Hand-over note, customer visit

The customer flies jet displays over water and open fields, and builds and repairs its own equipment. It wants a single-seat flying pod that takes off and lands upright on turbojets, for acts of a few minutes. It would take twelve a year, each built to order.

**Rider.** One person of 60 to 90 kg, seated, in a harness with 7/16-20 UNF anchor bolts. He climbs in from the front without a ladder. The step must carry 900 N, and the pod must not tip.

**Flight.** At least six minutes of hover with a 90 kg rider, at sea level and 15 °C.

**Engine.** They stock one turbojet and want no other: 979 N, 235 mm across, 568 mm long, 11 kg, with a jet at about 750 °C. It costs them €35,000. Their chargers suit 25.9 V batteries.

**Size and mass.** Ready to fly, it must fit a covered trailer 2.2 m long, 1.9 m wide and 1.9 m high inside. They aim for 105 kg empty.

**Landing.** Touching down at 2 m/s must leave the frame straight. In a harder landing the rider must not feel more than 20 g.

**Safety.** The rider, and a helper on either side, must each be able to stop all engines with one switch. No single fuse, relay or broken lead may stop an engine.

**Upkeep.** It stands outdoors in rain. Two technicians with hand tools should change an engine in half a day.

**Cost.** €190,000 to build, engines included.

**Our shop.** We work sheet metal, weld tube and form plastics. We have no carbon lay-up, and plastic formed deeper than 200 mm is limited to about 1.2 m a side.

# The design

## What has to leave the ground

Rider 90 kg, fuel 41 kg (50 L) and an empty pod that I estimate at 124 kg make 255 kg, or 2,500 N. An intake costs each engine about 17 N, which leaves 962 N. At an estimated 5.3 kg/min, the fuel lasts 41 / 5.3 = 7.7 minutes.

| Choice | Option | At the brief's limits |
|---|---|---|
| Engines | Two | 1,924 N: cannot lift 2,500 N |
| | Four | €35,000 and 11 kg more; after a failure only an opposite pair balances, again 1,924 N |
| | **Three** | 2,886 N, 1.15 times the weight |
| Steering | Vanes in the jet | Always in 750 °C gas, always dragging |
| | Tilting engines | Each moves 11 kg with its hoses and intake |
| | **Tilting nozzles** | Only a few light parts move |
| Seat | Fixed aft | Rear engine needs 950 of its 962 N |
| | Fixed forward | No margin against tipping as the rider steps on the footplate's front edge |
| | **Sliding 150 mm** | Solves both while the front feet stand as drawn |
| Shell | Carbon sandwich | Lightest, but we cannot lay it up, and buying it in strains the cost aim |
| | **Formed plastic on a steel frame** | Heavier, cheap moulds |

## A horseshoe round the rider

Two engines stand 760 mm from the centre, 46° off the nose, and the third 815 mm aft. The deck circle is 1,706 mm across, and about 800 mm stays open in front for boarding.

The engines' middle lies at y = (2 × -528 + 815) / 3 = -80 mm. With the seat aft, I estimate the centre of gravity 62 mm behind it. Sliding seat and rider forward moves it by 150 × 103 / 255 = 61 mm, and each engine then gives about 835 N. A sensor blocks the start until the seat is forward.

## Nozzles that steer

Thrust differences give pitch and roll, but turbojets answer slowly; whether the nozzles can steady the pod meanwhile must be simulated before it hovers. Tilting all three jets 10° about their radial axes gives yaw about the pod's centre: sin 10° × 835 × (0.76 + 0.76 + 0.815) = 339 N m.

Each nozzle hangs in a gimbal ring on 8 mm pins in carbon-graphite bushes. The jet's axis passes through the gimbal's centre, so thrust adds little torque. Pin friction is roughly 979 × 0.3 × 0.004 = 1.2 N m. Two 3 N m servos push through 45 mm levers onto horns 86 mm from each axis: 2 × 3 / 0.045 × 0.086 = 11.5 N m, rated at 10. Friction of the leaf seal must be measured.

## Keeping 750 °C away from plastic

Each engine breathes through a hood that opens outside the shell, high above the jet. A 0.46 mm titanium liner stands 50 mm off the case, and a titanium lid roofs the bay. Saddles stand on mica washers, so the engine panel and its servos stay cooler. The bowl is PPSU, which stays firm to about 200 °C; a belly pan with a silica blanket shields what lies above the meeting jets.

## Frame and landing

Wire cushions take ordinary landings. Above them, honeycomb pads crush at 8 kN a leg. At 2 m/s the pod brings 0.5 × 255 × 2² = 510 J; the cushions take about 225 J, and the pads the rest, with the pod's weight, in about 16 mm. Tapped ends take 18 of their 45 mm, and honeycomb crushes by about 70%: 0.7 × 27 = 19 mm.

Half the rear leg's load bends each side beam by 4 kN × 0.577 m = 2.3 kN m. The 28.6 × 88.9 × 1.5 mm tube yields near 3.2 kN m at 460 MPa.

## Seat, back and footrest

Four crushable struts hold the seat: 3.8 kN each in front, 2.2 kN behind, 12 kN in all. Their honeycomb has only 100 mm of room, so about 70 of the 100 mm stroke is usable. The front cross beam then bends by 3.8 kN × 0.158 m = 600 N m, about 260 MPa where the strut's hole cuts it.

- **Seat slide:** moved by hand on two bought roller slides, locked by a 6 mm plunger.
- **Recline:** 15° in three positions. 500 N pushed 0.6 m above the hinge puts 300 / 2 / 0.09 = 1.7 kN on each 6 mm pin, 59 MPa in shear.
- **Footrest:** slides 150 mm on two 15.9 mm rails. 900 N on the middle of the front edge, 381 mm out, stresses them to about 490 MPa, so they are tempered steel. The lock pin sees 900 × sin 25° = 380 N.

## Materials and processes at twelve a year

Cheap moulds, laser-cut blanks and stock tube suit this volume.

| Pieces | Material | Process and what it asks |
|---|---|---|
| Bowl quarters | PPSU, 2.8 mm | Vacuum-formed; split to fit the 1.2 m limit; these and the tub's two lengths stay under 0.9 m a side |
| Decks, tub | ASA, 1.5 to 2.5 mm | Vacuum-formed; 2° and 3° draft; the decks are 1.57 m long but only 100 mm deep |
| Posts, beams, legs | 42CrMo4 | Sawn or mitred tube, welded with preheat; side beams vented |
| Ribs, trays, cradles | 5052-H32, 1.52 mm | Laser-cut, folded; open corners |
| Engine panels, saddles | 6061-T6, 12.7 mm | Milled |
| Cowls; liners | 5052-H32; titanium | Laser-cut, rolled |
| Tail pipes, nozzles | 304, 0.61 mm | Spun |
| Yokes; gimbal rings | 304 | Laser-cut and folded; turned |
| Hoods, cleats | PA12 | Sintered; no mould |
| Rear housing, belly pan | 5052-H32 | Spun |
| Seat pan, back, footplate | 5052-H32 | Laser-perforated; pan and back rolled |
| Seat cheeks, spars | 6061-T6, 4.76 mm | Laser-cut |
| Armrests | PC | Milled |

Engines, servos, struts, slides, tanks, pumps, valves and batteries are bought.

## Power, leads and fuel

Two 25.9 V batteries feed one board. Each engine controller has two feeds, each with its own relay, fuse, plug and lead. Three stop switches, one on each flank and one for the rider, drop all relays. Each controller votes between three flight computers. Two leads run side by side from it to the pump, and two to the main fuel valve, forked from one plug at each end as no socket is free; with one lead, a single break would stop the engine. Leads follow beams and ribs; only those from the seat cross its joints, in loops.

Each tank drains to a header tank, then through filter, pump and valves to the engines. The header stands in its own tray, walled off from the batteries.

## Building it and changing an engine

Weld the frame; add trays, ribs and tanks; screw on the bonded bowl. Each engine is built on the bench with its panel, hood, nozzle and servos, then lifted in on two dowels and four M8 bolts. Cowls, legs, tub, decks, seat and belly pan follow. A hatch under the seat reaches boards and batteries. To change an engine, a deck must come off to reach its bolts, and the bay's sealant must be cut and renewed, which is the slow step.

## Against the brief

| Target | Verdict |
|---|---|
| 60 to 90 kg rider, six minutes | To be tested; 7.7 minutes estimated |
| 105 kg empty | Missed: about 124 kg, the price of plastic and steel; will the customer accept it, and what the changes here add? |
| Trailer | Met: 1,970 × 1,706 × 1,650 mm in 2,200 × 1,900 × 1,900, seat forward, footrest out and back upright |
| No tipping as he boards | Met for a steady step with the seat aft: margin 1,216 N × 390 / (900 N × 349) = 1.5 on the front edge; missed with it forward |
| 900 N step, no ladder | To be tested: a foot beside the middle also twists the rails, and the footplate lies 637 mm up |
| 2 m/s landing | To be tested; sized for all legs landing together |
| 20 g | To be tested; 12,000 / (74 × 9.81) = 16.5 g for a 60 kg rider, until the stroke is used up, at about 3.8 m/s with 90 kg, the legs' help not counted; what landing speed must it cover for the customer? |
| Stop switches | Missed for the helpers: one is on each flank, but the 750 °C jets spread over the ground there, so each helper needs a radio stop to use from a distance, which must not act in flight; probably missed for a rider strapped in and reclined: his lies an estimated 0.8 m from his shoulder, beyond many arms, and so must move aft |
| No single fuse, relay or lead | Met up to each controller, and beyond it for pump and main fuel valve, which have two leads each: either lead carries the pump's 60 W / 24 V = 2.5 A alone; loss of the speed signal must be tested; not shown for the tank valves: one lead or stop-channel fuse shuts a tank, and the other lasts 7.7 / 2 = 3.9 minutes at most, so each valve needs two leads and both channels, joined by diodes |
| Stocked engine, 25.9 V | Met: 979 N, 235 × 568 mm, 11 kg; both batteries are 25.9 V |
| Harness | Its bolts fit the 11.5 mm anchor holes; the anchors' strength is to be tested |
| Rain; half-day engine change | Rain to be tested; half a day missed, as firewall sealant commonly cures for about a day: the bays need clamped dry seals instead |
| €190,000 | Not costed; three engines take €105,000, and the rest must be priced against the other €85,000 before release; formed skins and laser-cut parts serve it |

Weak spots:

- **Engine failure:** two engines cannot hold the pod. It hovers tethered with ballast first, and nothing yet proves it fit to carry a person. With a rider, the flight computers must cap its height at what drops with a dummy, tipped as the two other engines would tip it, onto land and water, prove survivable; even if it lands level, cushions and pads catch only (225 + 24,000 × 0.019) / 2,500 = 0.27 m, which may cost most acts. The cap, and the lock that keeps the radio stops from acting in flight, rest on one laser rangefinder, which must be shown to read through the jets' dust and spray, and needs a second height sensor beside it.
- **Hot days and height:** both take away payload.
- **Getting out:** with the seat forward, stepping on the front edge leaves no tipping margin, so it must be slid back first. To end that, the front feet must move 150 mm forward, and 40 mm inward to stay clear of the jets: even with the seat's 16 mm shift, 1,216 × (390 - 16 + 150) / (900 × 349) = 2.0. The seat can then be fixed forward, without slide or sensor.
- **Sliding landings:** while a leg's pad crushes, ground friction above about 0.6 would bend its socket. Legs, sockets, posts and side beams must be sized anew for measured friction, the jets' heat on the ground and the moved feet, which adds mass.

The model that follows has none of these changes yet. Next:

1. Move the feet, fix the seat forward, and size legs, sockets, posts and side beams: holds up release.
2. Add the radio stops, move the rider's, and double the tank valves' supply: holds up release.
3. Add the second height sensor, then prove and set the height cap: holds up release.
4. Ask about the mass and the landing speed for 20 g: holds up release, as the answers may change the shell and the seat's struts.
5. Give the bays clamped dry seals: holds up release.
6. Price all but the engines against €85,000: holds up release.

design.py (build123d, millimetres) builds the pieces and their assembly, and ends with product, the parts list, where each made piece names the folder of its shop programs. Part 1 of 5:

FILE: design.py
import math
from functools import cache
from itertools import accumulate, pairwise

from build123d import *


# ================================================================ sizes
FOIL, THIN, SKIN, SHEET, PLATE, THICK, SLAB = 0.46, 0.61, 0.91, 1.52, 3.04, 4.76, 12.7  # stock gauges
SHEET_BEND, PLATE_BEND, SPIN_CORNER = 1.6, 4, 2  # inside radii
CLEAR = {3: 3.4, 4: 4.5, 5: 5.5, 6: 6.6, 8: 9}
PITCH = {3: 0.5, 4: 0.7, 5: 0.8, 6: 1, 8: 1.25, 12: 1.5, 16: 1.5, 20: 1.5, 22: 1.5}
SHORT_TAP, DEEP_TAP = 10, 13  # depths of blind threads
CLINCH_HOLE, STANDOFF_D, STANDOFF_HIGH = {4: 5.4, 5: 6.4}, 4.2, 8
PRESS, PIVOT_GAP = 0.03, 1.6  # a dowel's interference; a bush's flange with 0.4 of float
LEAD_IN = 0.6  # the chamfer at the mouth of a close fit
SIDES = (1, -1)  # right, left
FRONT, REAR = -1, 1

# ---------------------------------------------------------------- shell
DECK_R = 853
DECK_Z = 1100
RIM_Z = 1000  # seam between the decks and what lies under them
DECK_WALL = 1.5
CORE, CORE_EDGE = 10, 20  # its thickness, and how far it ends inside a deck's edge
DECK_EDGE = 10
DECK_CROWN = 4000
DECK_ROLL = ((-800, 34), (860, 90))  # y, radius of the roll into the cockpit
DECK_SCREW_Z, DECK_GAP = 1016, 0.2
DRAFT, TUB_DRAFT = 2, 3
BOWL_ARC = 650
BOWL_WALL = 2.8
SHELL_HOLE = 8  # round an M5 screw it takes up the panels' scatter and their growth with heat
BOWL_SEAM_Y = 85  # each half of the bowl is formed in two panels
SEAM = 0.18  # the glue line between two formed panels
TAPE_T, TAPE_END, BOWL_TAPE, TUB_TAPE = 0.5, 6, 50, 30  # the glass tape behind each seam: thickness, stop short of an edge, widths
BELLY_R = 428
RIM_BULGE = 47
RIM_FADE = (54, 84)  # degrees from dead aft over which the rear rim runs out
RIM_SHOULDER_Z, RIM_FOOT_Z = 950, 600
TUB_WALL = {FRONT: 2.5, REAR: 2}  # the rider steps in the front length
TUB_SEAM_Y = 60  # the tub is formed in two lengths
TUB_WIDTH = ((-750, 401), (803, 255))  # y, half width at the rim
TUB_ROWS = ((-560, 460, 230, 2.1), (-255, 584, 200, 2.5), (200, 672, 160, 2.9), (690, 790, 160, 2.4))  # y, floor, height and fullness of the corner
TUB_STRUT_HOLE, COLLAR_LONG = 38, 36
TUB_CORE_HALF, TUB_CORE_Y = 200, (-500, -290)  # under the floor that the rider steps on
GROMMET_AT = (135, 22)  # in the tub's floor, out of the water that runs down its keel
GROMMET_HOLE = {"tub": 11, "tray": 12, "hose": 15, "lead": 12, "boss": 25, "spout": 14, "pipe": 14}  # each bore is 6 less
HATCH, HATCH_Y, HATCH_CORNER, HATCH_LAP, HATCH_SCREWS = (250, 180), -115, 20, 28, (280, 140)  # under the seat, over the boards and batteries
HATCH_WALL, HATCH_GASKET = 2.5, (3, 2.1)  # the sponge's thickness, free and squeezed
PANEL_FOOT, PANEL_TOP_R = (690, 790), 847  # radius and height at which the rear panel meets the floor; its radius at the rim
PANEL_HALF, PANEL_LOW_Z, PANEL_WALL = 280, 775, 1.5
BAY_R, BAY_TOP, BAY_NOTCH = 180, 905, (203, 84, 12)  # the notch round the post: reach, width, corner
BAY_SEAL_T, BAY_SEAL_LAP = 1.2, 12
FITTING_HOLE, FITTING_Z = 22.5, 900  # 22 mm panel fittings in the flanks
FILLER_ANGLE, VENT_ANGLE, SERVICE_ANGLES, SERVICE_Z = 98, 94, (96, 92, 88), 800
FRONT_CLEAT_ANGLE, REAR_CLEAT_ANGLES = 143, (28, 50)
CLEAT_SPAN, CLEAT_Z, CLEAT_WALL, GLUE_LINE = 3, (968, 1028), 11, 0.1
BELLY_FLAT_Z, BELLY_SCREW_R, BELLY_RIM_R, BELLY_SCREWS, BELLY_WINDOW = 352, 445, 470, 10, 36
BLANKET_T, BLANKET_R, WINDOW = 6, 410, (50, 2)
DRAIN_PIPE, DRAIN_AZIMUTH, DRAIN_R, DRAIN_Z, DRAIN_BEND, DRAIN_STAY = (7.94, 0.9), 49, (205, 760), (320, 302), 28, (270, 310)

# ---------------------------------------------------------------- frame
FRONT_STATION_R, REAR_STATION_R, FRONT_STATION_ANGLE = 760, 815, 46
POST, POST_Z = (44.45, 63.5, 1.6), (470, 690)  # radial, across, wall
POST_BOLT_Y, POST_BOLT_Z, POST_ACCESS, DOUBLER_Z = 18, (610, 656), 14, (498, 601)
BEAM_Z, BEAM_HIGH = 505, 63.5
SIDE_BEAM, CROSS_BEAM = (28.575, 88.9, 1.5), (38.1, BEAM_HIGH, 1.2)  # the side beams yield at 3200 N m; a crushing rear leg puts 2300 into each
SIDE_BEAM_REAR_X, VENT_HOLE = 15.6, 4
CROSS_Y = {FRONT: -255, REAR: 95}
BEAM_BOLT_X, SLEEVE, SLEEVE_HOLE = {FRONT: (60, 300), REAR: (60, 150)}, (9.525, 1.5), 9.6
STRUT_SLEEVE, STRUT_SLEEVE_HOLE = (25.4, 2.3), 25.5
# A socket yields at 2040 N m the thin way: 4.8 kN of drag at the foot, or a friction of 0.6 while its pad crushes
SOCKET, SOCKET_LONG, LEG = (44.45, 63.5, 1.4), 172, (41.275, 60.325, 1.2)
LEG_PIN_Z, FOOT_R, FOOT_SCREWS_APART, SKID_HALF = 307, 38, (58, 24), 260
CRUSH_PAD_HIGH, CUSHION, CUSHION_STUD = 45, (70, 40), 8
RIB_TAB_Z, RIB_TAB, RIB_TAB_REACH, RIB_TAB_GAP = (560, 750, 930), 26, 15, 0.25
RIB_GLUE_TAB = (900, 100)  # height and length
RIB_INNER_X, RIB_CLEAR = 40, 8
RIB_WINDOWS = {FRONT: ((435, 835, 110), (705, 915, 100), (420, 965, 80), (670, 745, 70)),
               REAR: ((410, 850, 120), (715, 915, 110), (700, 745, 110), (350, 700, 60))}
BEARER = {FRONT: (25.4, 19.05, 1.5), REAR: (44.45, 19.05, 2)}  # channels on the side beams, which carry ribs and tanks: web, flange, wall
BEARER_X, BEARER_SCREW_X = (285, 600), {FRONT: (300, 340), REAR: (120, 300)}

# ---------------------------------------------------------------- engine module, x outward from its own axis
ENGINE_Z, ENGINE_R, ENGINE_LIP, ENGINE_STARTER = 300, 117.5, (92, 422), (25, 500)
ENGINE_BORE, ENGINE_FLANGE, ENGINE_BOLT_R, ENGINE_BOLTS = 73, (94, 8), 85, 6
ENGINE_PORT_Z, ENGINE_PORTS = (340, 365), ((151, 114), (146, 125))  # elbows inside the bay: their corner and mouth; radius and angle of each
BAND_Z, BAND_R, GROOVE, ENGINE_GROWTH = (500, 675), 114.5, 12.8, 1  # the lower groove leaves so much to either side for the hot case
BAND_WIDE, BAND_WRAP, BAND_GAP, BAND_LUG, BAND_LUG_LONG = 12.4, 120, 2, (11.11, 2.3), 12
SADDLE_TOE, BAND_SCREW_AT, BAND_TAIL = 28, 58, 66  # along the tangent on which a band leaves the engine
SCREEN_SCREW_R, SCREEN_SCREW_ANGLES = 86, (60, 180, 300)
SCREEN_R, SCREEN_HIGH, SCREEN_MESH, SCREEN_RIM, SCREEN_WEB, SCREEN_SEAM = 78, 108, (48, 4), 4, 1.2, 0.2  # a basket with 55000 mm2 open
SCREEN_RINGS = (5, 15, 25, 35, 45, 55, 65, 75)
PANEL_X, ENGINE_PANEL_HALF, ENGINE_PANEL_Z = -122, 78, (484, 700)
SADDLE_SUNK, SADDLE_SCREW_Y, MICA = 3, 38, (5.3, 12, 2)  # a saddle stands on two mica washers, and as far from its groove all round
MAT_T, MAT_Z, MAT_WAIST = 3, (509, 666), (38, 56)  # the panel's heat shield; its half width and height between the levers
ENGINE_PANEL_WINDOWS = ((556, 56, 84), (633, 56, 22))  # height of the middle, width, depth; the post covers them
ENGINE_PANEL_POCKET, ENGINE_PANEL_POCKET_AT = (30, 64, 9.5), (47, 544)  # under the mat, one to each side
DOWEL, DOWEL_PROUD, ENGINE_PIN, ENGINE_PIN_BACK = (6, 16), 3.3, (6, 24), 8
COWL_R, COWL_WALL, COWL_ANGLE, COWL_SCREW_Y, COWL_SCREW_Z, COWL_EDGE_Y = 169, SKIN, 135, 69, (541, 556), 60
LID_Z, LID_HOLE_R, LID_FLANGE, PROBE_AT, PROBE_HIGH = ENGINE_Z + ENGINE_LIP[1], 76, (180, 29.5), (146, -140), 20
COWL_Z, LINER_Z, LINER_VENT = 440, 322, (62, 470)  # hems; behind the louvres: half angle and sill
JACKET_NOTCHES = ((COWL_EDGE_Y, 490), (70, 572), (91, LID_Z - 1.5))  # half width and sill, round saddle screws, servos and the lid's fold
COWL_STEPS = {FRONT: ((94, 700), (108, 630), (122, 576)), REAR: ((110, 700), (122, 650), (136, 600))}  # inside the bowl its top edge drops: angle, height
HOOD_R, HOOD_WALL, HOOD_SHOULDER = 170.8, 1.6, 12
HOOD_Z, HOOD_ANGLE, HOOD_BACK_R, HOOD_SLANT = (700, 902), 90, 120, ((-120, 786), -33)
HOOD_FOOT, HOOD_GASKET_T, HOOD_SCREW_Z, HOOD_SCREW_ANGLES = 7, 3, 711, (-55, 0, 55)
INLET, INLET_CORNER, INLET_LIP = ((28, 738), (80, 884)), 15, 4  # x and z of its lower and upper corners; 55000 mm2 for the 1.9 kg/s of one engine
LOUVRE_Z, LOUVRE_ANGLES, LOUVRE = (596, 644), range(-56, 57, 8), (42, 14)  # they air the bay
HOUSING_R, HOUSING_Y, HOUSING_WALL = 266, 780, 0.76
HOUSING_Z, HOUSING_TOP_R, HOUSING_GAP = (442, 385, 320), 222, 1.5  # top, shoulder, hem
HOUSING_TAB, HOUSING_SCREW_Z, HOUSING_SCREW_ANGLES = (20, 15, 22), 456, (-125, -45, 45, 125)  # width, foot, height
GIMBAL_Z, TILT = 245, 10
RING, BUSH, PIVOT = (91, 98, 18), (8.1, 11, 8, 15, 1.2), (8, 10)  # radii and height; bore, outside, length, flange; shoulder
GIMBAL_BUSH, GIMBAL_PIVOT = (8.2, 11, 7.8, 15, 1.2), (8, 12)
RING_HOLE, RING_HOLES = 10, 28  # round the ring, the four bushes counted; they lighten and cool it
YOKE_GAP, CRADLE_GAP, SHIM = 2.5, 2.6, (8, 14, 1.2)  # from ear to ring; the shims, chosen on the bench, leave 0.1 and 0.2 of float each way
YOKE_EAR_X, CRADLE_EAR_Y = RING[1] + YOKE_GAP, RING[0] - 0.3 - CRADLE_GAP
YOKE_EAR_WIDE, CRADLE_EAR_WIDE, EAR_END = 40, 28, 12
YOKE_HOLE_R, CRADLE_DROP, CRADLE_R, HORN_WIDE = 77.5, 40, 80, 24
PIPE_WALL, TAIL_PIPE_END, NOZZLE_R, NOZZLE_ARC, NOZZLE_EXIT = THIN, 22, 75.1, (5, 40), (57, 136)
SEAL_ARC, SEAL_T, SEAL_PRELOAD = (3, 7, 20), 0.2, 0.5  # degrees under the ball's equator of heel, knee and lip
HORN_BALL, BALL_STAND, BALL_D, BALL_NECK, LINK_LONG, ROD_LONG = 86, 8, 11.1, 6.5, 27, 330  # M5 rod ends that swivel 21 degrees
SERVO_AT, SERVO, SERVO_SHAFT_UP, SERVO_NOSE = (53, 610), (65, 30, 60), 20, 20
SERVO_SCREWS, SERVO_LUG, SERVO_SOCKET = ((-26, -8), (51, 8)), 4, (-7, 22)
LEVER_LONG, LEVER_GAP, LEVER_SQUARE, LINK_HOLE = 45, 1.5, 7, 5.1

# ---------------------------------------------------------------- fuel and electrics
TANK, TANK_X, TANK_Y, TANK_Z, TANK_CORNER = (300, 240, 390), 515, -145, 620, 25  # 65 ahead of the engines' middle, so that the trim shifts a little as they empty
TANK_OUTLET, TANK_INLET, TANK_VENT, TANK_SENDER = (-70, 0), (100, 33), (90, 90), (-60, 0)
TANK_BOSS, TANK_VALVE, TANK_PAD, VENT_LOOP_Z = (24, 12), (24, 36), (56, 210), 1062
CRADLE_LIP, CRADLE_END, CRADLE_SCREW = 35, 24, (75, -13.4)
CRADLE_WINDOWS, CRADLE_WINDOW_D = [(x, y) for x in (-70, 70) for y in (-65, 35, 135)], 80
STRAP, STRAP_Y = (25, 1.2), 70
TRAY_Z, TRAY_WIDE, TRAY_LIP, TRAY_HANGER, TRAY_CABLE_HOLE = 400, 410, 15, 170, (0, 127)
BATTERY, BATTERY_AT, BATTERY_STRAP_Y, BATTERY_SOCKET_Y = (75, 170, 70), (155, -55), 30, (65, -55)
DIODE, DIODE_AT, DIODE_SCREW, DIODE_SOCKET_X = (60, 40, 20), (155, 105), (0, 26), 18
POWER_BOARD, POWER_BOARD_Y, COMPUTER, COMPUTER_AT = (216, 150), -70, (66, 56), (74, 48)
BOARD_T, BOARD_HOLE, BOARD_INSET, BOARD_CORNER, BOARD_SPAN = 2.4, 3.2, 5, 3, 150
ROOF_Z, ROOF_HALF, ROOF_Y, ROOF_EAVE, ROOF_POST, ROOF_POST_AT = 122, 110, (-144, 100), (25, 10), 9.525, (90, 12.5)  # on the tray; the eaves' angle and width
DRIP_TRAY, DRAIN_BOSS, DRAIN_BOSS_HOLE, DRAIN_VALVE, DRAIN_LIP = (340, 130), (19.05, 25), 19.2, 45, 0.6
HEADER, HEADER_LONG, HEADER_UP = (101.6, 1.6), 240, 61
HEADER_FOOT, HEADER_SCREW = (70, 20), (140, 22)
HEADER_INLET, HEADER_OUTLETS = (0, 32), {1: ((-16, -30), (16, -30)), -1: ((16, -30),)}  # the right end feeds two engines
INLET_NIPPLE, OUTLET_NIPPLE, NIPPLE_LONG = (11, 8), (7, 4.5), 22
RANGEFINDER, RANGEFINDER_SCREW_X = (50, 30, 24), 18
FILTER_AT, PUMP_AT, VALVES_AT, CONTROLLER_AT = (445, 715), (570, 715), ((580, 795), (580, 850)), (560, 935)
RECEIVER_AT, RADIO_AT, BONDING_AT, RECEIVER, RADIO = (420, 990), (600, 960), (730, 800), (54, 54, 16), (80, 50, 16)
UNIT_EAR, FILTER_SCREW, PUMP_SCREW, VALVE_SCREW, CONTROLLER_SCREW, RECEIVER_SCREW, RADIO_SCREW = 4, (0, 22), (0, 27), (0, 17), (72, 0), (33, 0), (46, 0)
FILTER_PORT, PUMP_PORT, PUMP_OUTLET_Y, VALVE_PORT, PORT_HIGH = 44, 62, 9, 28, 22
CONTROLLER, CONTROLLER_SOCKETS = (130, 70, 26), [(x, y) for y in (-18, 18) for x in (-50, -30, -10, 10, 30, 50)]
SOCKET_HIGH, PLUG_HIGH = 8, 10
POWER_SOCKETS = {"battery": ((94, 50), (-94, 50)), "feed A": ((91, 20), (-45, 20), (23, 20)), "feed B": ((57, 20), (-79, 20), (-11, 20)),
                 "bus A": ((71, 33), (-53, 33), (27, 33)), "bus B": ((53, 33), (-71, 33), (9, 33)),
                 "link A": ((54, 67), (-70, 67), (14, 67)), "link B": ((70, 67), (-54, 67), (30, 67)),
                 "stop A": ((84, -68), (-84, -68), (14, -68)), "stop B": ((84, -58), (-84, -58), (-14, -68)), "tank valve": ((67, -63), (-67, -63)),
                 "receiver": ((70, 45), (-70, 45)), "hand control": ((46, 45), (-46, 45)), "radio": ((-20, 45),), "rangefinder": ((20, 45),)}
COMPUTER_SOCKETS = {"link A": (-9, -21), "link B": (5, -21), "serial": (15, 22), "level": (28, 2)}
LANES = ((300, 484, 425, 52), (285, 476, 409, 45), (315, 480, 442, 45), (330, 488, 454, 45), (272, 492, 394, 45),
         (345, 492, 416, 64), (357, 488, 434, 64))  # x along the beams, height over the batteries, x and stand-off up the rib
LANE_STEP, LANE_LOW_Z, LANE_CLIMB, OVER_Z, HOSE_RISER = 4, 466, 290, 497, (355, 36)
ROOF_LEAD = (128, 545, 502)  # beside the eaves: x, and the heights of the two bends
SEAT_LEAD, SEAT_LEAD_LOOP = (35, 788), (60, 130, 700)  # y and z where it passes under the seat's track; the bight of its slack
FRONT_ARCH_Z, REAR_ARCH_Z, REAR_RUN_X, ROUND_HOOD = 810, 762, 370, ((-142, 0), (-113, 89))

# ---------------------------------------------------------------- seat
STRUT_X, STRUT_TOP, STRUT_STROKE = 186, 693, 100
STRUT_D, STRUT_ROD, STRUT_PISTON, STRUT_TAIL = 32, 20, (26, 8), (10, 30)  # the tail's diameter, and how far it stands in the stud
STRUT_HEAD, STRUT_STUDS_APART, TRACK_STUD = (68, 10), 54, 18  # the head's length and thickness
SEAT_TRAVEL, SEAT_LOCK_Y = 150, -30  # from the boarding place forward to the flight place
TRACK_Z, TRACK, TRACK_PLAY, TRACK_STOP = 805, (21, 17, 2), 0.2, 10  # the section's width, height and wall; a stop's length
RUNNER, RUNNER_LUG = (4, 21), (20, 14)  # the web's thickness and top; a lug's length and thickness
SEAT_BOLT_Y, SEAT_BOLT_Z = (-240, -105, 75, 198), 836  # in either place of the seat, one stands near each strut
SEAT_SENSOR, SEAT_SENSOR_GAP, SEAT_SENSOR_NUT = (8, 1, 36), 0.8, (13, 4)  # thread, pitch and length
PAN_Z, PAN_T = 880, 1.9
PAN_Y, PAN_HALF, PAN_ROLL, PAN_NOSE, PAN_CORNER = (205, -225, -372), (232, 224), 330, 900, 126  # y of rear edge, roll and front edge
PAN_BEAD, PAN_BORDER = 5.5, 13
HOLE_D, HOLE_PITCH = 5, 19
CHEEK_X, CHEEK_LOW_Z, CHEEK_NOSE_Y, CHEEK_WINDOW, CHEEK_WINDOW_Y = 198, 812, -290, 30, (-70, -137, -172)
CHEEK_TAB_Z, CHEEK_TAB_END = 788, 20  # it takes the seat's plunger or its sensor, and runs so far past them
SEAT_TUBE, SEAT_TUBE_Y = (25.4, 50.8, 2), (145, -30, -205)
HANGER_WINDOWS = ((-262, 762, 34), (-205, 787, 42), (-150, 795, 32), (-105, 802, 22))  # y, z, diameter
HARNESS_AT, HARNESS_HOLE = ((205, 860), (30, 860)), 11.5  # anchors for 7/16-20 UNF bolts
RIDER_STOP_AT, FLAP_PIN, FLAP_T = (-500, 1028), (19.5, 8), 2  # y and z in the right deck's wall, in sight from the flight place and away from all that the rider grips
BACK_FOOT, BACK_LEAN, BACK_R = (177, 960), 35, 1600
RIM_TUBE, RIM_BEND = (19.05, 1.2), 190
RIM_CORNERS = ((295.5, 0, 26.7), (230, 730.5, 13.6), (0, 731, -2.6))  # across, along and ahead of the back
BACK_BORDER = 9
BACK_HOLE_PITCH = 25  # more open than on the pan
HINGE_AT, HINGE_LUG, RECLINE = (235, 950), 16, 15
SPAR_TOP, BACK_RIB_S, BACK_RIB_DEEP = 630, (150, 470), 16
INDEX_R, INDEX_ANGLE, INDEX_HOLES, STOP_R, STOP_SLOT = 90, 10, 3, 60, 9
BACK_OVERRUN, RAIL_OVERRUN = 0.4, 1  # the stops lie beyond the last holes, in degrees and mm
PLUNGER_PIN, PLUNGER_STROKE, PLUNGER_NOSE, PLUNGER_BOSS = 6, 6.5, 18, (22.225, 12.5)
INDEX_HOLE, NOSE_HOLE = 6.5, 12.6
HEADREST_S, HEADREST_HALF, HEADREST_HIGH, HEADREST_CORNER = (432, 608), 172, 40, 72
ARM_AT, ARM_TOE, ARM_TOP, ARM_REACH = (254.5, 117), 2, 1057, 375
ARM_TUBE, ARM_BEND, ARM_SOCKET, ARM_PIN_UP = (34.925, 19.05, 2.5), 57, 32, 16
ARM_PLAY, CAP_SPIGOT = 0.8, 14  # socket and cap leave this room for the bent tube, whose width strays by 0.5
ARM_FOOT_Z, ARM_FOOT_Y, ARM_FOOT_SCREW_Y = (836, 872), (-14, 62), (120, 168)
PAD_Y, PAD_WIDE, PAD_T, PAD_CORNERS = (-36, -380), (78, 101), 12, (45, 12)
PAD_RIM, PAD_POCKET, PAD_EDGE = 8, 5, 4
PAD_SCREW_X, PAD_SCREW_Y, PAD_ACCESS, PAD_INSERT_HOLE = -7, range(-90, -331, -60), 9.5, (6, 9)  # inboard, 19.5 from the edge that the pad would tip on
HAND_CONTROL, HAND_CONTROL_Y, HAND_CONTROL_SCREW, RIVET_NUT = (26, 76, 22), -300, (0, 51), (6, 9, 0.5)  # under each side bar; hole, length and flange
RAIL_D, RAIL_X, RAIL_AT, RAIL_SLOPE, RAIL_OUT = 15.875, 32, (-387, 700), 25, 193
CROSSPIECE, CROSSPIECE_SCREW = (108, 31.75, 19.05), 9.5
FOOT_SPAN = 90  # under the footplate the rails run on to a second crosspiece
GUIDE_SPAN, RAIL_TRAVEL, RAIL_HOLES, RAIL_PLUNGER = 81, 150, 4, -50
RAIL_BUSH, RAIL_DOWEL, TIE, TIE_DROP, RAIL_TIE_WIDE = (16.05, 19.1, 24, 1.5), (5, 30), (19.05, 19.05, 1.6), 6, 95
FOOTPLATE_Z = 637
FOOTPLATE_Y, FOOTPLATE_HALF, FOOTPLATE_NOSE, FOOTPLATE_CORNERS = (-568, -768), (214, 269), 880, (62, 14)
FOOTPLATE_BEAD, FOOTPLATE_BORDER = 3.5, 9
FOOT_RIB_Y, FOOT_BAR_Y, FOOT_BAR_HALF = -735, (-615, -700), 200


# ================================================================ helpers
BASE, TOP = (Align.CENTER, Align.CENTER, Align.MIN), (Align.CENTER, Align.CENTER, Align.MAX)
X, Y, Z = Vector(1, 0, 0), Vector(0, 1, 0), Vector(0, 0, 1)
FLIP = Rot(180, 0, 0)


def sin(a):
    return math.sin(math.radians(a))


def cos(a):
    return math.cos(math.radians(a))


def tan(a):
    return math.tan(math.radians(a))


def asin(v):
    return math.degrees(math.asin(v))


def polar(r, a):
    return r * cos(a), r * sin(a)


def steps(a, b, count):
    return [a + (b - a) * k / count for k in range(count + 1)]


def blend(rows, at, column=1):
    """The smooth curve through the rows, read at one place."""
    return sum(r[column] * math.prod((at - o[0]) / (r[0] - o[0]) for o in rows if o is not r) for r in rows)


def ease(a, b, at):
    """0 at a, 1 at b, and level at both."""
    t = min(max((at - a) / (b - a), 0), 1)
    return t * t * (3 - 2 * t)


def root(f, low, high):
    """Where f changes its sign between low and high."""
    for _ in range(50):
        middle = (low + high) / 2
        low, high = (middle, high) if (f(middle) > 0) == (f(low) > 0) else (low, middle)
    return low


def facing(point, way, x=None):
    """A place whose z axis points the given way."""
    return Location(Plane(point, x_dir=x, z_dir=way))


def up(place):
    return Plane(place).z_dir


def spot(place, *point):
    return (place * Pos(*point)).position


def lifted(places, height):
    return [p * Pos(0, 0, height) for p in places]


def behind(places, depth):
    """The places on the far face of what is depth thick."""
    return [p * FLIP for p in lifted(places, -depth)]


def within(frames, places):
    return [f * p for f in frames for p in places]


def raised(places, height):
    return [Pos(0, 0, height) * p for p in places]


def seen_from(frame, places):
    return within([frame.inverse()], places)


def both_sides(places):
    """The places on the right, then their mirror images."""
    flip = lambda v: Vector(-v.X, v.Y, v.Z)
    return [*places, *(facing(flip(p.position), flip(up(p)), flip(Plane(p).x_dir)) for p in places)]


def four(wide, long):
    return [Pos(a * wide / 2, b * long / 2) for a in SIDES for b in SIDES]


def outline(*corners):
    """A polygon; a third number rounds its corner."""
    with BuildSketch() as sketch:
        Polygon(*[tuple(c)[:2] for c in corners], align=None)
        for x, y, *radius in corners:
            if any(radius):
                fillet(sketch.vertices().sort_by_distance((x, y, 0))[0], radius[0])
    return sketch.sketch


def turned(*corners, mode=Mode.ADD):
    """Revolves a half section of (radius, height) corners."""
    revolve(Plane.XZ * outline(*corners), Axis.Z, mode=mode)


def slab(x=(-1000, 1000), y=(-1000, 1000), z=(-1000, 1200), mode=Mode.INTERSECT):
    with Locations((x[0], y[0], z[0])):
        Box(x[1] - x[0], y[1] - y[0], z[1] - z[0], align=Align.MIN, mode=mode)


def bosses(places, d, height):
    with Locations(*places):
        Cylinder(d / 2, height, align=BASE)


def holes(places, d, depth, proud=0):
    """Drills down from each place, starting proud of it."""
    with Locations(*lifted(places, proud)):
        Cylinder(d / 2, depth + proud, align=TOP, mode=Mode.SUBTRACT)


def lead_in(places, d):
    """Countersinks the mouths of holes."""
    with Locations(*behind(places, 0)):
        Cone(d / 2 + LEAD_IN, d / 2, LEAD_IN, align=BASE, mode=Mode.SUBTRACT)


def tapped(places, size, depth):
    """Blind threads, with the tap drill's hole under them."""
    core, deep = size - PITCH[size], depth + 3 * PITCH[size]
    holes(places, size, depth)
    holes(places, core, deep)
    with Locations(*behind(places, deep)):
        Cone(core / 2, 0, core / 2 / tan(59), align=BASE, mode=Mode.SUBTRACT)


def box_section(wide, high, wall):
    with BuildSketch() as sketch:
        RectangleRounded(wide, high, 2 * wall)
        RectangleRounded(wide - 2 * wall, high - 2 * wall, wall, mode=Mode.SUBTRACT)
    return sketch.sketch


def ring_section(d, wall):
    with BuildSketch() as sketch:
        Circle(d / 2)
        Circle(d / 2 - wall, mode=Mode.SUBTRACT)
    return sketch.sketch


def channel_section(web, flanges, wall):
    """Its back lies on the x axis."""
    with BuildSketch() as sketch:
        Rectangle(web, flanges, align=(Align.CENTER, Align.MIN))
        with Locations((0, wall)):
            Rectangle(web - 2 * wall, flanges, align=(Align.CENTER, Align.MIN), mode=Mode.SUBTRACT)
    return sketch.sketch


def wall_section(line, t):
    """A wall of thickness t on the right of a line."""
    return Face(Wire(line.edges()).offset_2d(t, side=Side.RIGHT, closed=True))


def flange(across, wide, angle, leg, t, r, corner):
    """A bend and its leg. On the plane across it, x runs on from the sheet and y is the side that it folds to."""
    with BuildSketch(across) as bend:
        with BuildLine():
            inner, outer = CenterArc((0, r), r, -90, angle), CenterArc((0, r), r + t, -90, angle)
            Line(inner @ 0, outer @ 0)
            Line(inner @ 1, outer @ 1)
        make_face()
    extrude(bend.sketch, wide / 2, both=True)
    inside = across.location * Pos(r * sin(angle), r - r * cos(angle)) * Rot(0, 0, angle) * Rot(-90, 0, 0)
    extrude(inside * outline((0, -wide / 2), (leg, -wide / 2, corner), (leg, wide / 2, corner), (0, wide / 2)), t, dir=-up(inside))


def upstand(angle, reach, wide, high, t, r, corner, way=1, level=0):
    """A square flange on a sheet whose inner face is z = level; reach is its outer face, high its edge."""
    out = Vector(*polar(1, angle))
    flange(Plane(out * (reach - t - r) + Z * level, x_dir=out, z_dir=out.cross(Z * way)), wide, 90, high - r, t, r, corner)


def layer(point, rows, across, near, far):
    """What lies between two depths behind a curved wall, whose points are point(row, across, depth)."""
    def section(row):
        a, b = (Edge.make_spline([point(row, v, depth) for v in across], parameters=across) for depth in (near, far))
        return Wire([a, Edge.make_line(a @ 1, b @ 1), b, Edge.make_line(b @ 0, a @ 0)])
    return Solid.make_loft([section(row) for row in rows])


def stagger(area, border, pitch=HOLE_PITCH):
    """The centres of the perforations that lie a border inside a flat area."""
    inner = Face(area.face().outer_wire().offset_2d(-border))
    box = inner.bounding_box()
    rows = range(int(2 * box.min.Y / pitch) - 1, int(2 * box.max.Y / pitch) + 2)
    columns = range(-int(box.max.X / pitch) - 1, int(box.max.X / pitch) + 1)
    centres = [((i + j % 2 / 2) * pitch, j * pitch / 2) for j in rows for i in columns]
    return [c for c in centres if inner.is_inside(c)]


def perforate(places, depth):
    punch = Solid.make_cylinder(HOLE_D / 2, depth + 2, Plane.XY.offset(-depth - 1))
    add([punch.moved(p) for p in places], clean=False, mode=Mode.SUBTRACT)


# ================================================================ standard parts
CAP_HEAD, KEY = {4: 7, 5: 8.5, 6: 10, 8: 13}, {3: 2.5, 4: 3, 5: 4, 6: 5, 8: 6}
LOCK_NUT, METAL_NUT = {4: (7, 3.2, 1.8), 6: (10, 5.2, 1.8)}, {5: (8, 4.3, 0.8), 6: (10, 5.2, 0.8)}
THIN_NUT = {5: (8, 2.5), 6: (10, 3), 12: (18, 6), 20: (30, 10), 22: (27, 5)}
LARGE_WASHER = {4: (4.3, 12, 1)}


def hexagon(flats, z, high, mode=Mode.ADD):
    with BuildSketch(Plane.XY.offset(z)) as sketch:
        RegularPolygon(flats / 2, 6, major_radius=False)
    extrude(sketch.sketch, high, mode=mode)


def shank(d, long):
    tip = min(0.12 * d, 0.6)
    return (0, -long), (d / 2 - tip, -long), (d / 2, tip - long), (d / 2, 0)


@cache
def make_cap_screw(d, long):  # ISO 4762
    r = CAP_HEAD[d] / 2
    with BuildPart() as part:
        turned(*shank(d, long), (r, 0), (r, 0.9 * d), (0.9 * r, d), (0, d))
        hexagon(KEY[d], d, -0.55 * d, Mode.SUBTRACT)
    return part.part


@cache
def make_button_screw(d, long):  # ISO 7380
    r, high = 0.95 * d, 0.55 * d
    with BuildPart() as part:
        turned(*shank(d, long), (r, 0), (r, 0.15 * high), (0.9 * r, 0.4 * high), (0.42 * r, high), (0, high))
        hexagon(0.6 * d, high, -0.6 * high, Mode.SUBTRACT)
    return part.part


@cache
def make_flanged_screw():  # ISO 7380-2 M5 x 10
    with BuildPart() as part:
        turned(*shank(5, 10), (5.9, 0), (5.9, 0.8), (4.3, 1), (3.7, 1.9), (2, 2.75), (0, 2.75))
        hexagon(3, 2.75, -1.65, Mode.SUBTRACT)
    return part.part


@cache
def make_thumb_screw():  # DIN 653 M5 x 12
    with BuildPart() as part:
        turned(*shank(5, 12), (5, 0), (9.6, 0.6), (10, 1), (10, 3.6), (9.6, 4), (0, 4))
    return part.part


@cache
def make_shoulder_screw(d, long):  # ISO 7379 with M6; the origin is the shoulder's end
    with BuildPart() as part:
        turned(*shank(6, 11), (d / 2 - 0.01, 0), (d / 2 - 0.01, long), (6.5, long), (6.5, long + 5), (6, long + 5.5), (0, long + 5.5))
        hexagon(4, long + 5.5, -3.3, Mode.SUBTRACT)
    return part.part


@cache
def make_nut(d, flats, high, collar=0):  # ISO 4035; ISO 10511 and DIN 980 V with their collars
    corner, edge = flats / 2 / cos(30), 0.06 * flats
    with BuildPart() as part:
        turned((d / 2, 0), (flats / 2, 0), (corner, edge), (corner, high - edge), (flats / 2, high), (d / 2, high))
        hexagon(flats, 0, high, Mode.INTERSECT)
        if collar:
            turned((d / 2, high), (0.47 * flats, high), (0.4 * flats, high + collar), (d / 2, high + collar))
    return part.part


@cache
def make_washer(bore, d, t):  # ISO 7093, DIN 988
    with BuildPart() as part:
        extrude(ring_section(d, (d - bore) / 2), t)
    return part.part


@cache
def make_dowel(d, long):  # ISO 2338
    with BuildPart() as part:
        Cylinder(d / 2, long, align=BASE)
        chamfer(part.edges().filter_by(GeomType.CIRCLE), d / 10)
    return part.part


@cache
def make_clinch_nut(d):
    neck, body = CLINCH_HOLE[d] / 2, {4: 3.95, 5: 4.35}[d]
    with BuildPart() as part:
        turned((d / 2, -0.9), (neck, -0.9), (neck, 0), (body, 0), (body, 2), (d / 2, 2))
    return part.part


@cache
def make_standoff():
    with BuildPart() as part:
        extrude(ring_section(STANDOFF_D, (STANDOFF_D - 3) / 2), STANDOFF_HIGH)
    return part.part


@cache
def make_insert(d, long):
    with BuildPart() as part:
        extrude(ring_section(d + 1, 0.5), -long)
    return part.part


@cache
def make_anchor_nut():  # M5, on a plate that is bonded
    with BuildPart() as part:
        turned((2.5, 0), (11, 0), (11, 1.2), (4.5, 1.2), (4.5, 6), (2.5, 6))
    return part.part


@cache
def make_rivet_nut():  # M4, as set; the origin is under its flange
    hole, long, rim = RIVET_NUT
    with BuildPart() as part:
        turned((2, -long), (hole / 2, -long), (hole / 2, 0), (4.5, 0), (4.5, rim), (2, rim))
    return part.part


@cache
def make_grommet(hole, wall, lip=2):
    r = hole / 2
    with BuildPart() as part:
        turned((r - 3, lip), (r + 3, lip, lip / 2), (r + 3, 0), (r, 0), (r, -wall), (r + 0.7, -wall), (r - 1, -wall - 4), (r - 3, -wall - 4))
    return part.part


# ================================================================ shell; its pieces share the pod's origin
AZIMUTHS = (180 - FRONT_STATION_ANGLE, FRONT_STATION_ANGLE - 180, 0)  # degrees from dead aft: right, left, rear
STATIONS = [Rot(0, 0, 90 - a) * Pos(r, 0) for a, r in zip(AZIMUTHS, (FRONT_STATION_R, FRONT_STATION_R, REAR_STATION_R))]


def bowl_point(azimuth, dip, depth=0):
    """A point of the bowl, depth under its outer face; dip is the angle down from the rim."""
    def outer(dip):
        z = RIM_Z - BOWL_ARC * sin(dip)
        rim = RIM_BULGE * ease(*RIM_FADE[::-1], abs(azimuth)) * ease(RIM_Z, RIM_SHOULDER_Z, z) * ease(RIM_FOOT_Z, RIM_SHOULDER_Z, z)
        return Vector(DECK_R - BOWL_ARC * (1 - cos(dip)) + rim, z)
    along = (outer(dip + 0.001) - outer(dip - 0.001)).normalized()
    r, z = outer(dip).X + depth * along.Y, outer(dip).Y - depth * along.X
    return Vector(r * sin(azimuth), r * cos(azimuth), z)


def dip_at(z):
    return asin((RIM_Z - z) / BOWL_ARC)


def bowl_seat(azimuth, dip):
    """A place on the bowl's outer face, looking out."""
    p = bowl_point(azimuth, dip)
    return facing(p, (bowl_point(azimuth, dip + 0.001) - p).cross(p - bowl_point(azimuth + 0.001, dip)))


def bowl_depth(p):
    """How far a point lies inside the bowl's outer face, away from the rear rim."""
    return BOWL_ARC - math.hypot(math.hypot(p.X, p.Y) - DECK_R + BOWL_ARC, p.Z - RIM_Z)


def skirt_seat(azimuth):
    """A place for a screw on a deck's outer skirt."""
    out = Vector(sin(azimuth), cos(azimuth))
    return facing(out * (DECK_R - (DECK_SCREW_Z - RIM_Z) * tan(DRAFT)) + Z * DECK_SCREW_Z, out + Z * tan(DRAFT))


def deck_wall(y, z):
    """The right deck's face toward the cockpit; its back is flush with the front tub's."""
    return blend(TUB_WIDTH, y) + TUB_WALL[FRONT] - DECK_WALL + (z - RIM_Z) * tan(DRAFT)


def wall_seat(y, z):
    """A place on the cockpit's right wall, looking in."""
    taper, lean = blend(TUB_WIDTH, 1) - blend(TUB_WIDTH, 0), tan(DRAFT if z > RIM_Z else TUB_DRAFT)
    return facing((deck_wall(y, z) if z > RIM_Z else blend(TUB_WIDTH, y) + (z - RIM_Z) * lean, y, z), (-1, taper, lean))


def tub_point(y, u, depth=0):
    """A point of the tub, depth behind its cockpit face: u is 0 on the keel, 1 where the corner meets the wall, 2 at deck height."""
    def face(y, u):
        floor, high, n = (blend(TUB_ROWS, y, k) for k in (1, 2, 3))
        a = 90 * min(abs(u), 1)
        reach = (sin(a) ** n + abs(cos(a)) ** n) ** (-1 / n)
        z = floor + high * (1 - reach * cos(a)) + max(abs(u) - 1, 0) * (DECK_Z - floor - high)
        return Vector(math.copysign(reach * sin(a), u) * (blend(TUB_WIDTH, y) - (RIM_Z - z) * tan(TUB_DRAFT)), y, z)
    across = (face(y, u + 0.001) - face(y, u - 0.001)).normalized()
    out = Vector(across.Z, 0, -across.X)
    slope = (face(y + 0.5, u) - face(y - 0.5, u)).dot(out)
    return face(y, u) + out * depth * math.hypot(1, slope)


def tub_seat(y, u):
    p = tub_point(y, u)
    return facing(p, (tub_point(y, u + 0.001) - p).cross(tub_point(y + 0.1, u) - p))


def floor_seat(x, y):
    """A place on the tub's floor, looking up."""
    return tub_seat(y, root(lambda u: tub_point(y, u).X - x, -1, 1))


def tub_mouth(u, depth=0):
    """Where the tub meets the inside of the bowl."""
    return tub_point(root(lambda y: bowl_depth(tub_point(y, u, depth)) - BOWL_WALL, -800, -400), u, depth)


def rib_y(end):
    """The face of a rib that lies on its cross beam."""
    return CROSS_Y[end] + end * CROSS_BEAM[0] / 2


def tab_y(end):
    return rib_y(end) + end * RIB_TAB_REACH


def bowl_screws(end):
    return [bowl_seat(root(lambda a: bowl_point(a, dip_at(z), BOWL_WALL).Y - tab_y(end), 40, 140), dip_at(z)) for z in RIB_TAB_Z]


def deck_screws(end):
    return [skirt_seat(90 - asin(tab_y(end) / DECK_R)), wall_seat(tab_y(end), DECK_SCREW_Z)]


BELLY_DIP = root(lambda dip: bowl_point(0, dip).Y - BELLY_SCREW_R, 60, 89)
BELLY_SEATS = [bowl_seat(360 * (k + 0.5) / BELLY_SCREWS, BELLY_DIP) for k in range(BELLY_SCREWS)]
FILLER, VENT = bowl_seat(FILLER_ANGLE, dip_at(FITTING_Z)), bowl_seat(VENT_ANGLE, dip_at(FITTING_Z))
FLANK_SEATS = [FILLER, VENT, *[bowl_seat(a, dip_at(SERVICE_Z)) for a in SERVICE_ANGLES]]  # then stop switch, charging socket and key switch
CLEAT_SCREWS = [skirt_seat(a) for a in (FRONT_CLEAT_ANGLE, *REAR_CLEAT_ANGLES)]
GROMMETS = both_sides([floor_seat(*GROMMET_AT)])
HATCH_SEATS = [floor_seat(p.position.X, HATCH_Y + p.position.Y) for p in four(*HATCH_SCREWS) + [Pos(0, way * (HATCH[1] + HATCH_LAP) / 2) for way in SIDES]]
HATCH_TOP = HATCH_GASKET[1] + HATCH_WALL
RIDER_STOP = facing(wall_seat(*RIDER_STOP_AT).position, up(wall_seat(*RIDER_STOP_AT)), Z.cross(up(wall_seat(*RIDER_STOP_AT))))  # y is up
BOWL_DIPS = [-3, -2, -1, *steps(0, 5, 14), 5.6, 6.5, 8, 10, *steps(13, 85, 18)]
TUB_ACROSS = [-2, -1.7, -1.45, -1.25, -1.1, *steps(-1, 1, 28), 1.1, 1.25, 1.45, 1.7, 2]


@cache
def bowl_body(end, depth=0):
    """A quarter of the bowl as a solid, depth under its outer face."""
    sections, dips = [], BOWL_DIPS if end == REAR else steps(-5, 85, 15)
    for azimuth in steps(-6, 96, 34) if end == REAR else steps(72, 192, 12):
        drawn_at = azimuth if end == REAR else 90
        line = Edge.make_spline([bowl_point(drawn_at, d, depth).rotate(Axis.Z, drawn_at - azimuth) for d in dips], parameters=dips)
        a, b = line @ 0, line @ 1
        hub = Vector(sin(azimuth), cos(azimuth)) * (60 - depth)
        sections.append(Wire([line, *Wire.make_polygon([b, hub + Z * b.Z, hub + Z * a.Z, a], close=False).edges()]))
    return Solid.make_loft(sections)

@cache
def nose_room():
    """The room inside the front of the bowl."""
    with BuildPart() as body:
        with BuildSketch(Plane.YZ):
            with BuildLine():
                arc = Spline(*[(-p.Y, p.Z) for p in (bowl_point(180, dip, BOWL_WALL) for dip in steps(85, -5, 18))])
                Polyline(arc @ 1, (0, (arc @ 1).Y), (0, (arc @ 0).Y), arc @ 0)
            make_face()
        revolve(axis=Axis.Z)
    return body.part


def roll_centre(y, roll):
    return Vector(deck_wall(y, DECK_Z - roll) + roll / cos(DRAFT), DECK_Z - roll)


def deck_crown(y, roll, depth):
    return CenterArc((roll_centre(y, roll).X, DECK_Z - DECK_CROWN), DECK_CROWN - depth, 90, -9)


@cache
def deck_body(depth=0):
    """The right deck as a solid, depth under its outer face."""
    low = RIM_Z - 20 - 2 * depth
    with BuildPart() as body:
        for y, roll in DECK_ROLL:
            with BuildSketch(Plane.XZ.offset(-y)):
                with BuildLine():
                    rolled, crown = CenterArc(roll_centre(y, roll), roll - depth, 180 - DRAFT, DRAFT - 90), deck_crown(y, roll, depth)
                    Polyline(crown @ 1, ((crown @ 1).X, low), (deck_wall(y, low) + depth / cos(DRAFT), low), rolled @ 0)
                make_face()
        loft(ruled=True)
        with Locations(Location((0, 0, RIM_Z - 40), (0, 0, 180))):
            Cone(DECK_R - depth + 40 * tan(DRAFT), DECK_R - depth - 160 * tan(DRAFT), 200, align=BASE, mode=Mode.INTERSECT)
        skirt = body.faces().filter_by(GeomType.CONE).sort_by(SortBy.AREA)[-1]
        fillet([e for e in skirt.edges() if e.bounding_box().max.Z > RIM_Z], DECK_EDGE - depth)
    return body.part


@cache
def tub_body(depth=0):
    """The room of the cockpit, grown by depth."""
    run = [0, *accumulate((tub_point(0, b) - tub_point(0, a)).length for a, b in pairwise(TUB_ACROSS))]
    lines = [Edge.make_spline([tub_point(y, u, depth) for u in TUB_ACROSS], parameters=run) for y in steps(-780, 830, 14)]
    return Solid.make_loft([Wire([line, Edge.make_line(line @ 1, line @ 0)]) for line in lines])


def panel_radius(z, depth=0):
    slope = (PANEL_TOP_R - PANEL_FOOT[0]) / (RIM_Z - PANEL_FOOT[1])
    return PANEL_FOOT[0] + (z - PANEL_FOOT[1]) * slope + depth * math.hypot(1, slope)


@cache
def panel_body(depth=0):
    """The cone of the rear panel as a solid, depth behind its cockpit face."""
    with BuildPart() as body:
        with Locations((0, 0, RIM_FOOT_Z)):
            Cone(panel_radius(RIM_FOOT_Z, depth), panel_radius(DECK_Z, depth), DECK_Z - RIM_FOOT_Z, align=BASE)
    return body.part


def bay_plan(grown=0):
    """The opening for one engine and its post, about the engine's axis."""
    reach, wide, corner = BAY_NOTCH
    with BuildSketch() as sketch:
        Circle(BAY_R + grown)
        RectangleRounded(reach + grown, wide + 2 * grown, corner + grown, align=(Align.MAX, Align.CENTER))
    return sketch.sketch


def bay(station):
    extrude(station * bay_plan(), BAY_TOP, dir=Z, mode=Mode.SUBTRACT)


def mouth_sketch():
    """The opening in the bowl's front, seen from ahead."""
    with BuildSketch() as sketch:
        with BuildLine():
            edge = Spline([(p.X, p.Z) for p in map(tub_mouth, [*steps(-0.2, 1, 24), *steps(1.1, 1.9, 10)])])
            Polyline(edge @ 1, ((edge @ 0).X, (edge @ 1).Y), edge @ 0)
        make_face()
    return sketch.sketch


def belly_holes(end):
    return [p for p in BELLY_SEATS if p.position.X > 0 and (p.position.Y - BOWL_SEAM_Y) * end > 0]


def mirrored(right):
    with BuildPart() as part:
        add(right.mirror(Plane.YZ), clean=False)
    return part.part


@cache
def make_front_bowl_right():
    with BuildPart() as part:
        add(bowl_body(FRONT))
        slab(x=(SEAM / 2, 1000), y=(-1000, BOWL_SEAM_Y - SEAM / 2), z=(0, RIM_Z))
        Cylinder(BELLY_R, 2 * RIM_Z, rotation=(0, 0, 180), mode=Mode.SUBTRACT)
        add(bowl_body(FRONT, BOWL_WALL), mode=Mode.SUBTRACT)
        bay(STATIONS[0])
        extrude(Plane.XZ.offset(450) * mouth_sketch(), 500, dir=-Y, mode=Mode.SUBTRACT)
        holes(bowl_screws(FRONT), SHELL_HOLE, 2 * BOWL_WALL, 2)
        holes(belly_holes(FRONT), CLEAR[5], 2 * BOWL_WALL, 2)
        holes(FLANK_SEATS, FITTING_HOLE, 2 * BOWL_WALL, 2)
    return part.part


@cache
def make_rear_bowl_right():
    with BuildPart() as part:
        add(bowl_body(REAR))
        slab(x=(SEAM / 2, 1000), y=(BOWL_SEAM_Y + SEAM / 2, 1000), z=(0, RIM_Z))
        Cylinder(BELLY_R, 2 * RIM_Z, rotation=(0, 0, 180), mode=Mode.SUBTRACT)
        add(bowl_body(REAR, BOWL_WALL), mode=Mode.SUBTRACT)
        bay(STATIONS[2])
        holes(bowl_screws(REAR), SHELL_HOLE, 2 * BOWL_WALL, 2)
        holes(belly_holes(REAR), CLEAR[5], 2 * BOWL_WALL, 2)
    return part.part


@cache
def plain_deck():
    with BuildPart() as part:
        add(deck_body())
        add(deck_body(DECK_WALL), mode=Mode.SUBTRACT)
        slab(z=(RIM_Z + DECK_GAP, 1200))
        holes(deck_screws(FRONT) + deck_screws(REAR) + CLEAT_SCREWS, SHELL_HOLE, 2 * DECK_WALL, 2)
    return part.part


def make_deck_right():
    with BuildPart() as part:
        add(plain_deck())
        holes([RIDER_STOP], FITTING_HOLE, 2 * DECK_WALL, 2)
    return part.part


def make_front_bowl_left():
    return mirrored(make_front_bowl_right())


def make_rear_bowl_left():
    return mirrored(make_rear_bowl_right())


def make_deck_left():
    return mirrored(plain_deck())


@cache
def make_deck_core(side):
    """Glass-faced foam, bonded under the crown: the rider leans on the decks to get in."""
    with BuildPart() as part:
        for y, roll in DECK_ROLL:
            with BuildSketch(Plane.XZ.offset(-y)):
                with BuildLine():
                    top, bottom = (deck_crown(y, roll, DECK_WALL + GLUE_LINE + depth) for depth in (0, CORE))
                    Line(top @ 0, bottom @ 0)
                    Line(top @ 1, bottom @ 1)
                make_face()
        loft(ruled=True)
        Cylinder(DECK_R - CORE_EDGE, 3 * DECK_Z, rotation=(0, 0, 180), mode=Mode.INTERSECT)
        if side < 0:
            mirror(about=Plane.YZ, mode=Mode.REPLACE)
    return part.part


def dip_out(r):
    return root(lambda dip: bowl_point(180, dip).Y + r, 0, 89)


BOWL_SEAMS = {  # the coordinate that is constant along each seam, the azimuths that hold it, and the dips of its ends
    "side": ("Y", BOWL_SEAM_Y, (60, 100), (0.5, dip_out(BELLY_R + TAPE_END))),
    "front": ("X", 0, (170, 190), (dip_out(-tub_mouth(0, TUB_WALL[FRONT]).Y - 4 * TAPE_END), dip_out(BELLY_R + TAPE_END))),
    "rear": ("X", 0, (-10, 10), (dip_out(REAR_STATION_R - BAY_NOTCH[0] - BAY_SEAL_LAP - TAPE_END), dip_out(BELLY_R + TAPE_END))),
    "rim": ("X", 0, (-10, 10), (dip_at(RIM_SHOULDER_Z), dip_at(BAY_TOP + BAY_SEAL_LAP + 2)))}


@cache
def make_bowl_tape(seam, side=1):
    """Laid wet behind a seam while the panels lie in their jig."""
    axis, middle, azimuths, dips = BOWL_SEAMS[seam]
    point = lambda row, dip, depth: bowl_point(root(lambda a: getattr(bowl_point(a, dip, depth), axis) - row, *azimuths), dip, depth)
    near = BOWL_WALL + GLUE_LINE
    with BuildPart() as part:
        add(layer(point, steps(middle - BOWL_TAPE / 2, middle + BOWL_TAPE / 2, 2), steps(*dips, 24 if seam == "side" else 8), near, near + TAPE_T))
        if side < 0:
            mirror(about=Plane.YZ, mode=Mode.REPLACE)
    return part.part


@cache
def make_tub_tape():
    """It is doubled behind the thinner rear length."""
    with BuildPart() as step:
        add(tub_body(TUB_WALL[FRONT] + GLUE_LINE))
        slab(y=(-1000, TUB_SEAM_Y))
    with BuildPart() as part:
        add(tub_body(TUB_WALL[FRONT] + GLUE_LINE + TAPE_T))
        slab(y=(TUB_SEAM_Y - TUB_TAPE / 2, TUB_SEAM_Y + TUB_TAPE / 2), z=(0, RIM_Z - TAPE_END))
        add(step.part, mode=Mode.SUBTRACT)
        add(tub_body(TUB_WALL[REAR] + GLUE_LINE), mode=Mode.SUBTRACT)
    return part.part


@cache
def make_floor_core():
    near = TUB_WALL[FRONT] + GLUE_LINE
    with BuildPart() as part:
        add(tub_body(near + CORE))
        slab(x=(-TUB_CORE_HALF, TUB_CORE_HALF), y=TUB_CORE_Y, z=(0, RIM_Z))
        add(tub_body(near), mode=Mode.SUBTRACT)
    return part.part


def hatch_sketch():
    with BuildSketch() as sketch:
        with Locations((0, HATCH_Y)):
            RectangleRounded(*HATCH, HATCH_CORNER)
    return sketch.sketch


HATCH_X = HATCH[0] / 2 + HATCH_LAP
HATCH_ENDS = (HATCH_Y - HATCH[1] / 2 - HATCH_LAP, HATCH_Y + HATCH[1] / 2 + HATCH_LAP)


@cache
def make_hatch_cover():
    with BuildPart() as part:
        add(tub_body(-HATCH_GASKET[1]))
        slab(x=(-HATCH_X, HATCH_X), y=HATCH_ENDS, z=(0, RIM_Z))
        add(tub_body(-HATCH_TOP), mode=Mode.SUBTRACT)
        holes(lifted(HATCH_SEATS, HATCH_TOP), CLEAR[6], 2 * HATCH_WALL, 2)
    return part.part


@cache
def make_hatch_gasket():
    """Stuck round the hatch; the cover squeezes it by three tenths."""
    with BuildPart() as part:
        add(tub_body(-GLUE_LINE))
        slab(x=(1 - HATCH_X, HATCH_X - 1), y=(HATCH_ENDS[0] + 1, HATCH_ENDS[1] - 1), z=(0, RIM_Z))
        add(tub_body(-HATCH_GASKET[0]), mode=Mode.SUBTRACT)
        extrude(hatch_sketch(), RIM_Z, mode=Mode.SUBTRACT)
        holes(HATCH_SEATS, CLEAR[5], 1, 2 * HATCH_GASKET[0])
    return part.part


@cache
def make_strut_collar():
    """Bonded into the tub and tight on a strut: it keeps the water out, and holds the shell fore and aft."""
    with BuildPart() as part:
        extrude(ring_section(TUB_STRUT_HOLE - GLUE_LINE, (TUB_STRUT_HOLE - STRUT_D) / 2 + 0.15), COLLAR_LONG / 2, both=True)
        chamfer(part.edges().filter_by(GeomType.CIRCLE), 1)
    return part.part


@cache
def make_front_tub():
    with BuildPart() as part:
        add(tub_body(TUB_WALL[FRONT]))
        slab(y=(-1000, TUB_SEAM_Y - SEAM / 2), z=(0, RIM_Z))
        add(tub_body(), mode=Mode.SUBTRACT)
        add(nose_room(), mode=Mode.INTERSECT)
        holes([Pos(side * STRUT_X, CROSS_Y[FRONT], PAN_Z) for side in SIDES], TUB_STRUT_HOLE, PAN_Z)
        extrude(hatch_sketch(), RIM_Z, mode=Mode.SUBTRACT)
        holes(HATCH_SEATS, CLEAR[5], 2 * TUB_WALL[FRONT], 2)
        holes(GROMMETS, GROMMET_HOLE["tub"], 2 * TUB_WALL[FRONT], 2)
    return part.part


@cache
def make_rear_tub():
    with BuildPart() as part:
        add(tub_body(TUB_WALL[REAR]))
        slab(y=(TUB_SEAM_Y + SEAM / 2, 1000), z=(0, RIM_Z))
        add(tub_body(), mode=Mode.SUBTRACT)
        add(panel_body(), mode=Mode.INTERSECT)
        holes([Pos(side * STRUT_X, CROSS_Y[REAR], PAN_Z) for side in SIDES], TUB_STRUT_HOLE, PAN_Z)
    return part.part


@cache
def make_rear_panel():
    with BuildPart() as part:
        add(panel_body(PANEL_WALL))
        slab(x=(-PANEL_HALF, PANEL_HALF), y=(0, 1000), z=(PANEL_LOW_Z, RIM_Z))
        add(panel_body(), mode=Mode.SUBTRACT)
    return part.part


@cache
def make_cleat(end):
    """Bonded inside the bowl's rim, it takes a deck's screw; drawn dead aft."""
    azimuth, (low, high) = 0 if end == REAR else 90, CLEAT_Z
    skirt = lambda z: DECK_R - DECK_WALL - GLUE_LINE - (z - RIM_Z) * tan(DRAFT)
    face = [bowl_point(azimuth, dip, BOWL_WALL + GLUE_LINE) for dip in steps(dip_at(low), 0, 10)]
    with BuildPart() as part:
        with BuildSketch(Plane.YZ.rotated((0, 0, -CLEAT_SPAN / 2))):
            with BuildLine():
                bonded = Spline([(math.hypot(p.X, p.Y), p.Z) for p in face])
                back = skirt(high) - CLEAT_WALL
                Polyline(bonded @ 1, (skirt(RIM_Z), RIM_Z + 1), (skirt(high - 3), high - 3), (skirt(high) - 3, high), (back, high), (back, low - 4),
                         bonded @ 0 - Y * 4 - X * 4, bonded @ 0)
            make_face()
        revolve(axis=Axis.Z, revolution_arc=CLEAT_SPAN)
        holes([skirt_seat(0)], 6, 2 * CLEAT_WALL)
    return part.part


def spun(mandrel, t):
    """A wall spun over a mandrel with the given line."""
    revolve(Plane.XZ * wall_section(mandrel, t), Axis.Z)


def belly_line(rim=BELLY_RIM_R):
    """The inside of the belly pan, from its flat; its cone touches the bowl at the screws."""
    rise = bowl_point(0, BELLY_DIP).Z - BELLY_FLAT_Z
    corners = (0, 0), (BELLY_SCREW_R - rise * tan(BELLY_DIP), 0), (rim, rise + (rim - BELLY_SCREW_R) / tan(BELLY_DIP))
    return FilletPolyline(*corners, radius=100, mode=Mode.PRIVATE)


DRIP_TRAY_PLACE = Pos(0, rib_y(REAR) + SHEET + DRIP_TRAY[1] / 2, TRAY_Z)
BELLY_PLACE, BELLY_DRAIN_PLACE = Pos(0, 0, BELLY_FLAT_Z), Pos(0, DRIP_TRAY_PLACE.position.Y)
DRAIN_PLACE = Rot(0, 0, 90 - DRAIN_AZIMUTH)  # x runs along the drain pipe
DRAIN_MOUTH = Pos(*polar(DRAIN_R[0], 90 - DRAIN_AZIMUTH))
DRAIN_POINTS = [(DRAIN_R[0], 0, TRAY_Z), *[(r, 0, z) for r, z in zip(DRAIN_R, DRAIN_Z)]]


@cache
def make_belly_pan():
    """The heat shield where the three jets meet and rise from the ground."""
    line = belly_line()
    with BuildPart() as part:
        spun(line, THIN)
        Cylinder(BELLY_WINDOW / 2, 4 * THIN, mode=Mode.SUBTRACT)
        holes(seen_from(BELLY_PLACE, BELLY_SEATS), SHELL_HOLE, 2, 2)
        holes([BELLY_DRAIN_PLACE, DRAIN_MOUTH], GROMMET_HOLE["spout"], 2)
    return part.part


@cache
def make_belly_blanket():
    line = belly_line(BLANKET_R)
    with BuildPart() as part:
        revolve(Plane.XZ * Face(Wire(line.edges()).offset_2d(BLANKET_T, side=Side.LEFT, closed=True)), Axis.Z)
        holes([Location()], WINDOW[0] + 2, 1, 2 * BLANKET_T)
        holes([BELLY_DRAIN_PLACE, DRAIN_MOUTH], GROMMET_HOLE["spout"] + 7, 1, 2 * BLANKET_T)
    return part.part


@cache
def make_belly_window():
    with BuildPart() as part:
        bosses([Location()], *WINDOW)
    return part.part


@cache
def make_drain_pipe():
    """From the drip tray's floor through the belly, and down a slope to the flank, 650 from the nearest jet and clear of their upwash."""
    path = Wire(FilletPolyline(*DRAIN_POINTS, radius=DRAIN_BEND).edges())
    with BuildPart() as part:
        sweep(Plane(path @ 0, z_dir=path % 0) * ring_section(*DRAIN_PIPE), path)
    return part.part
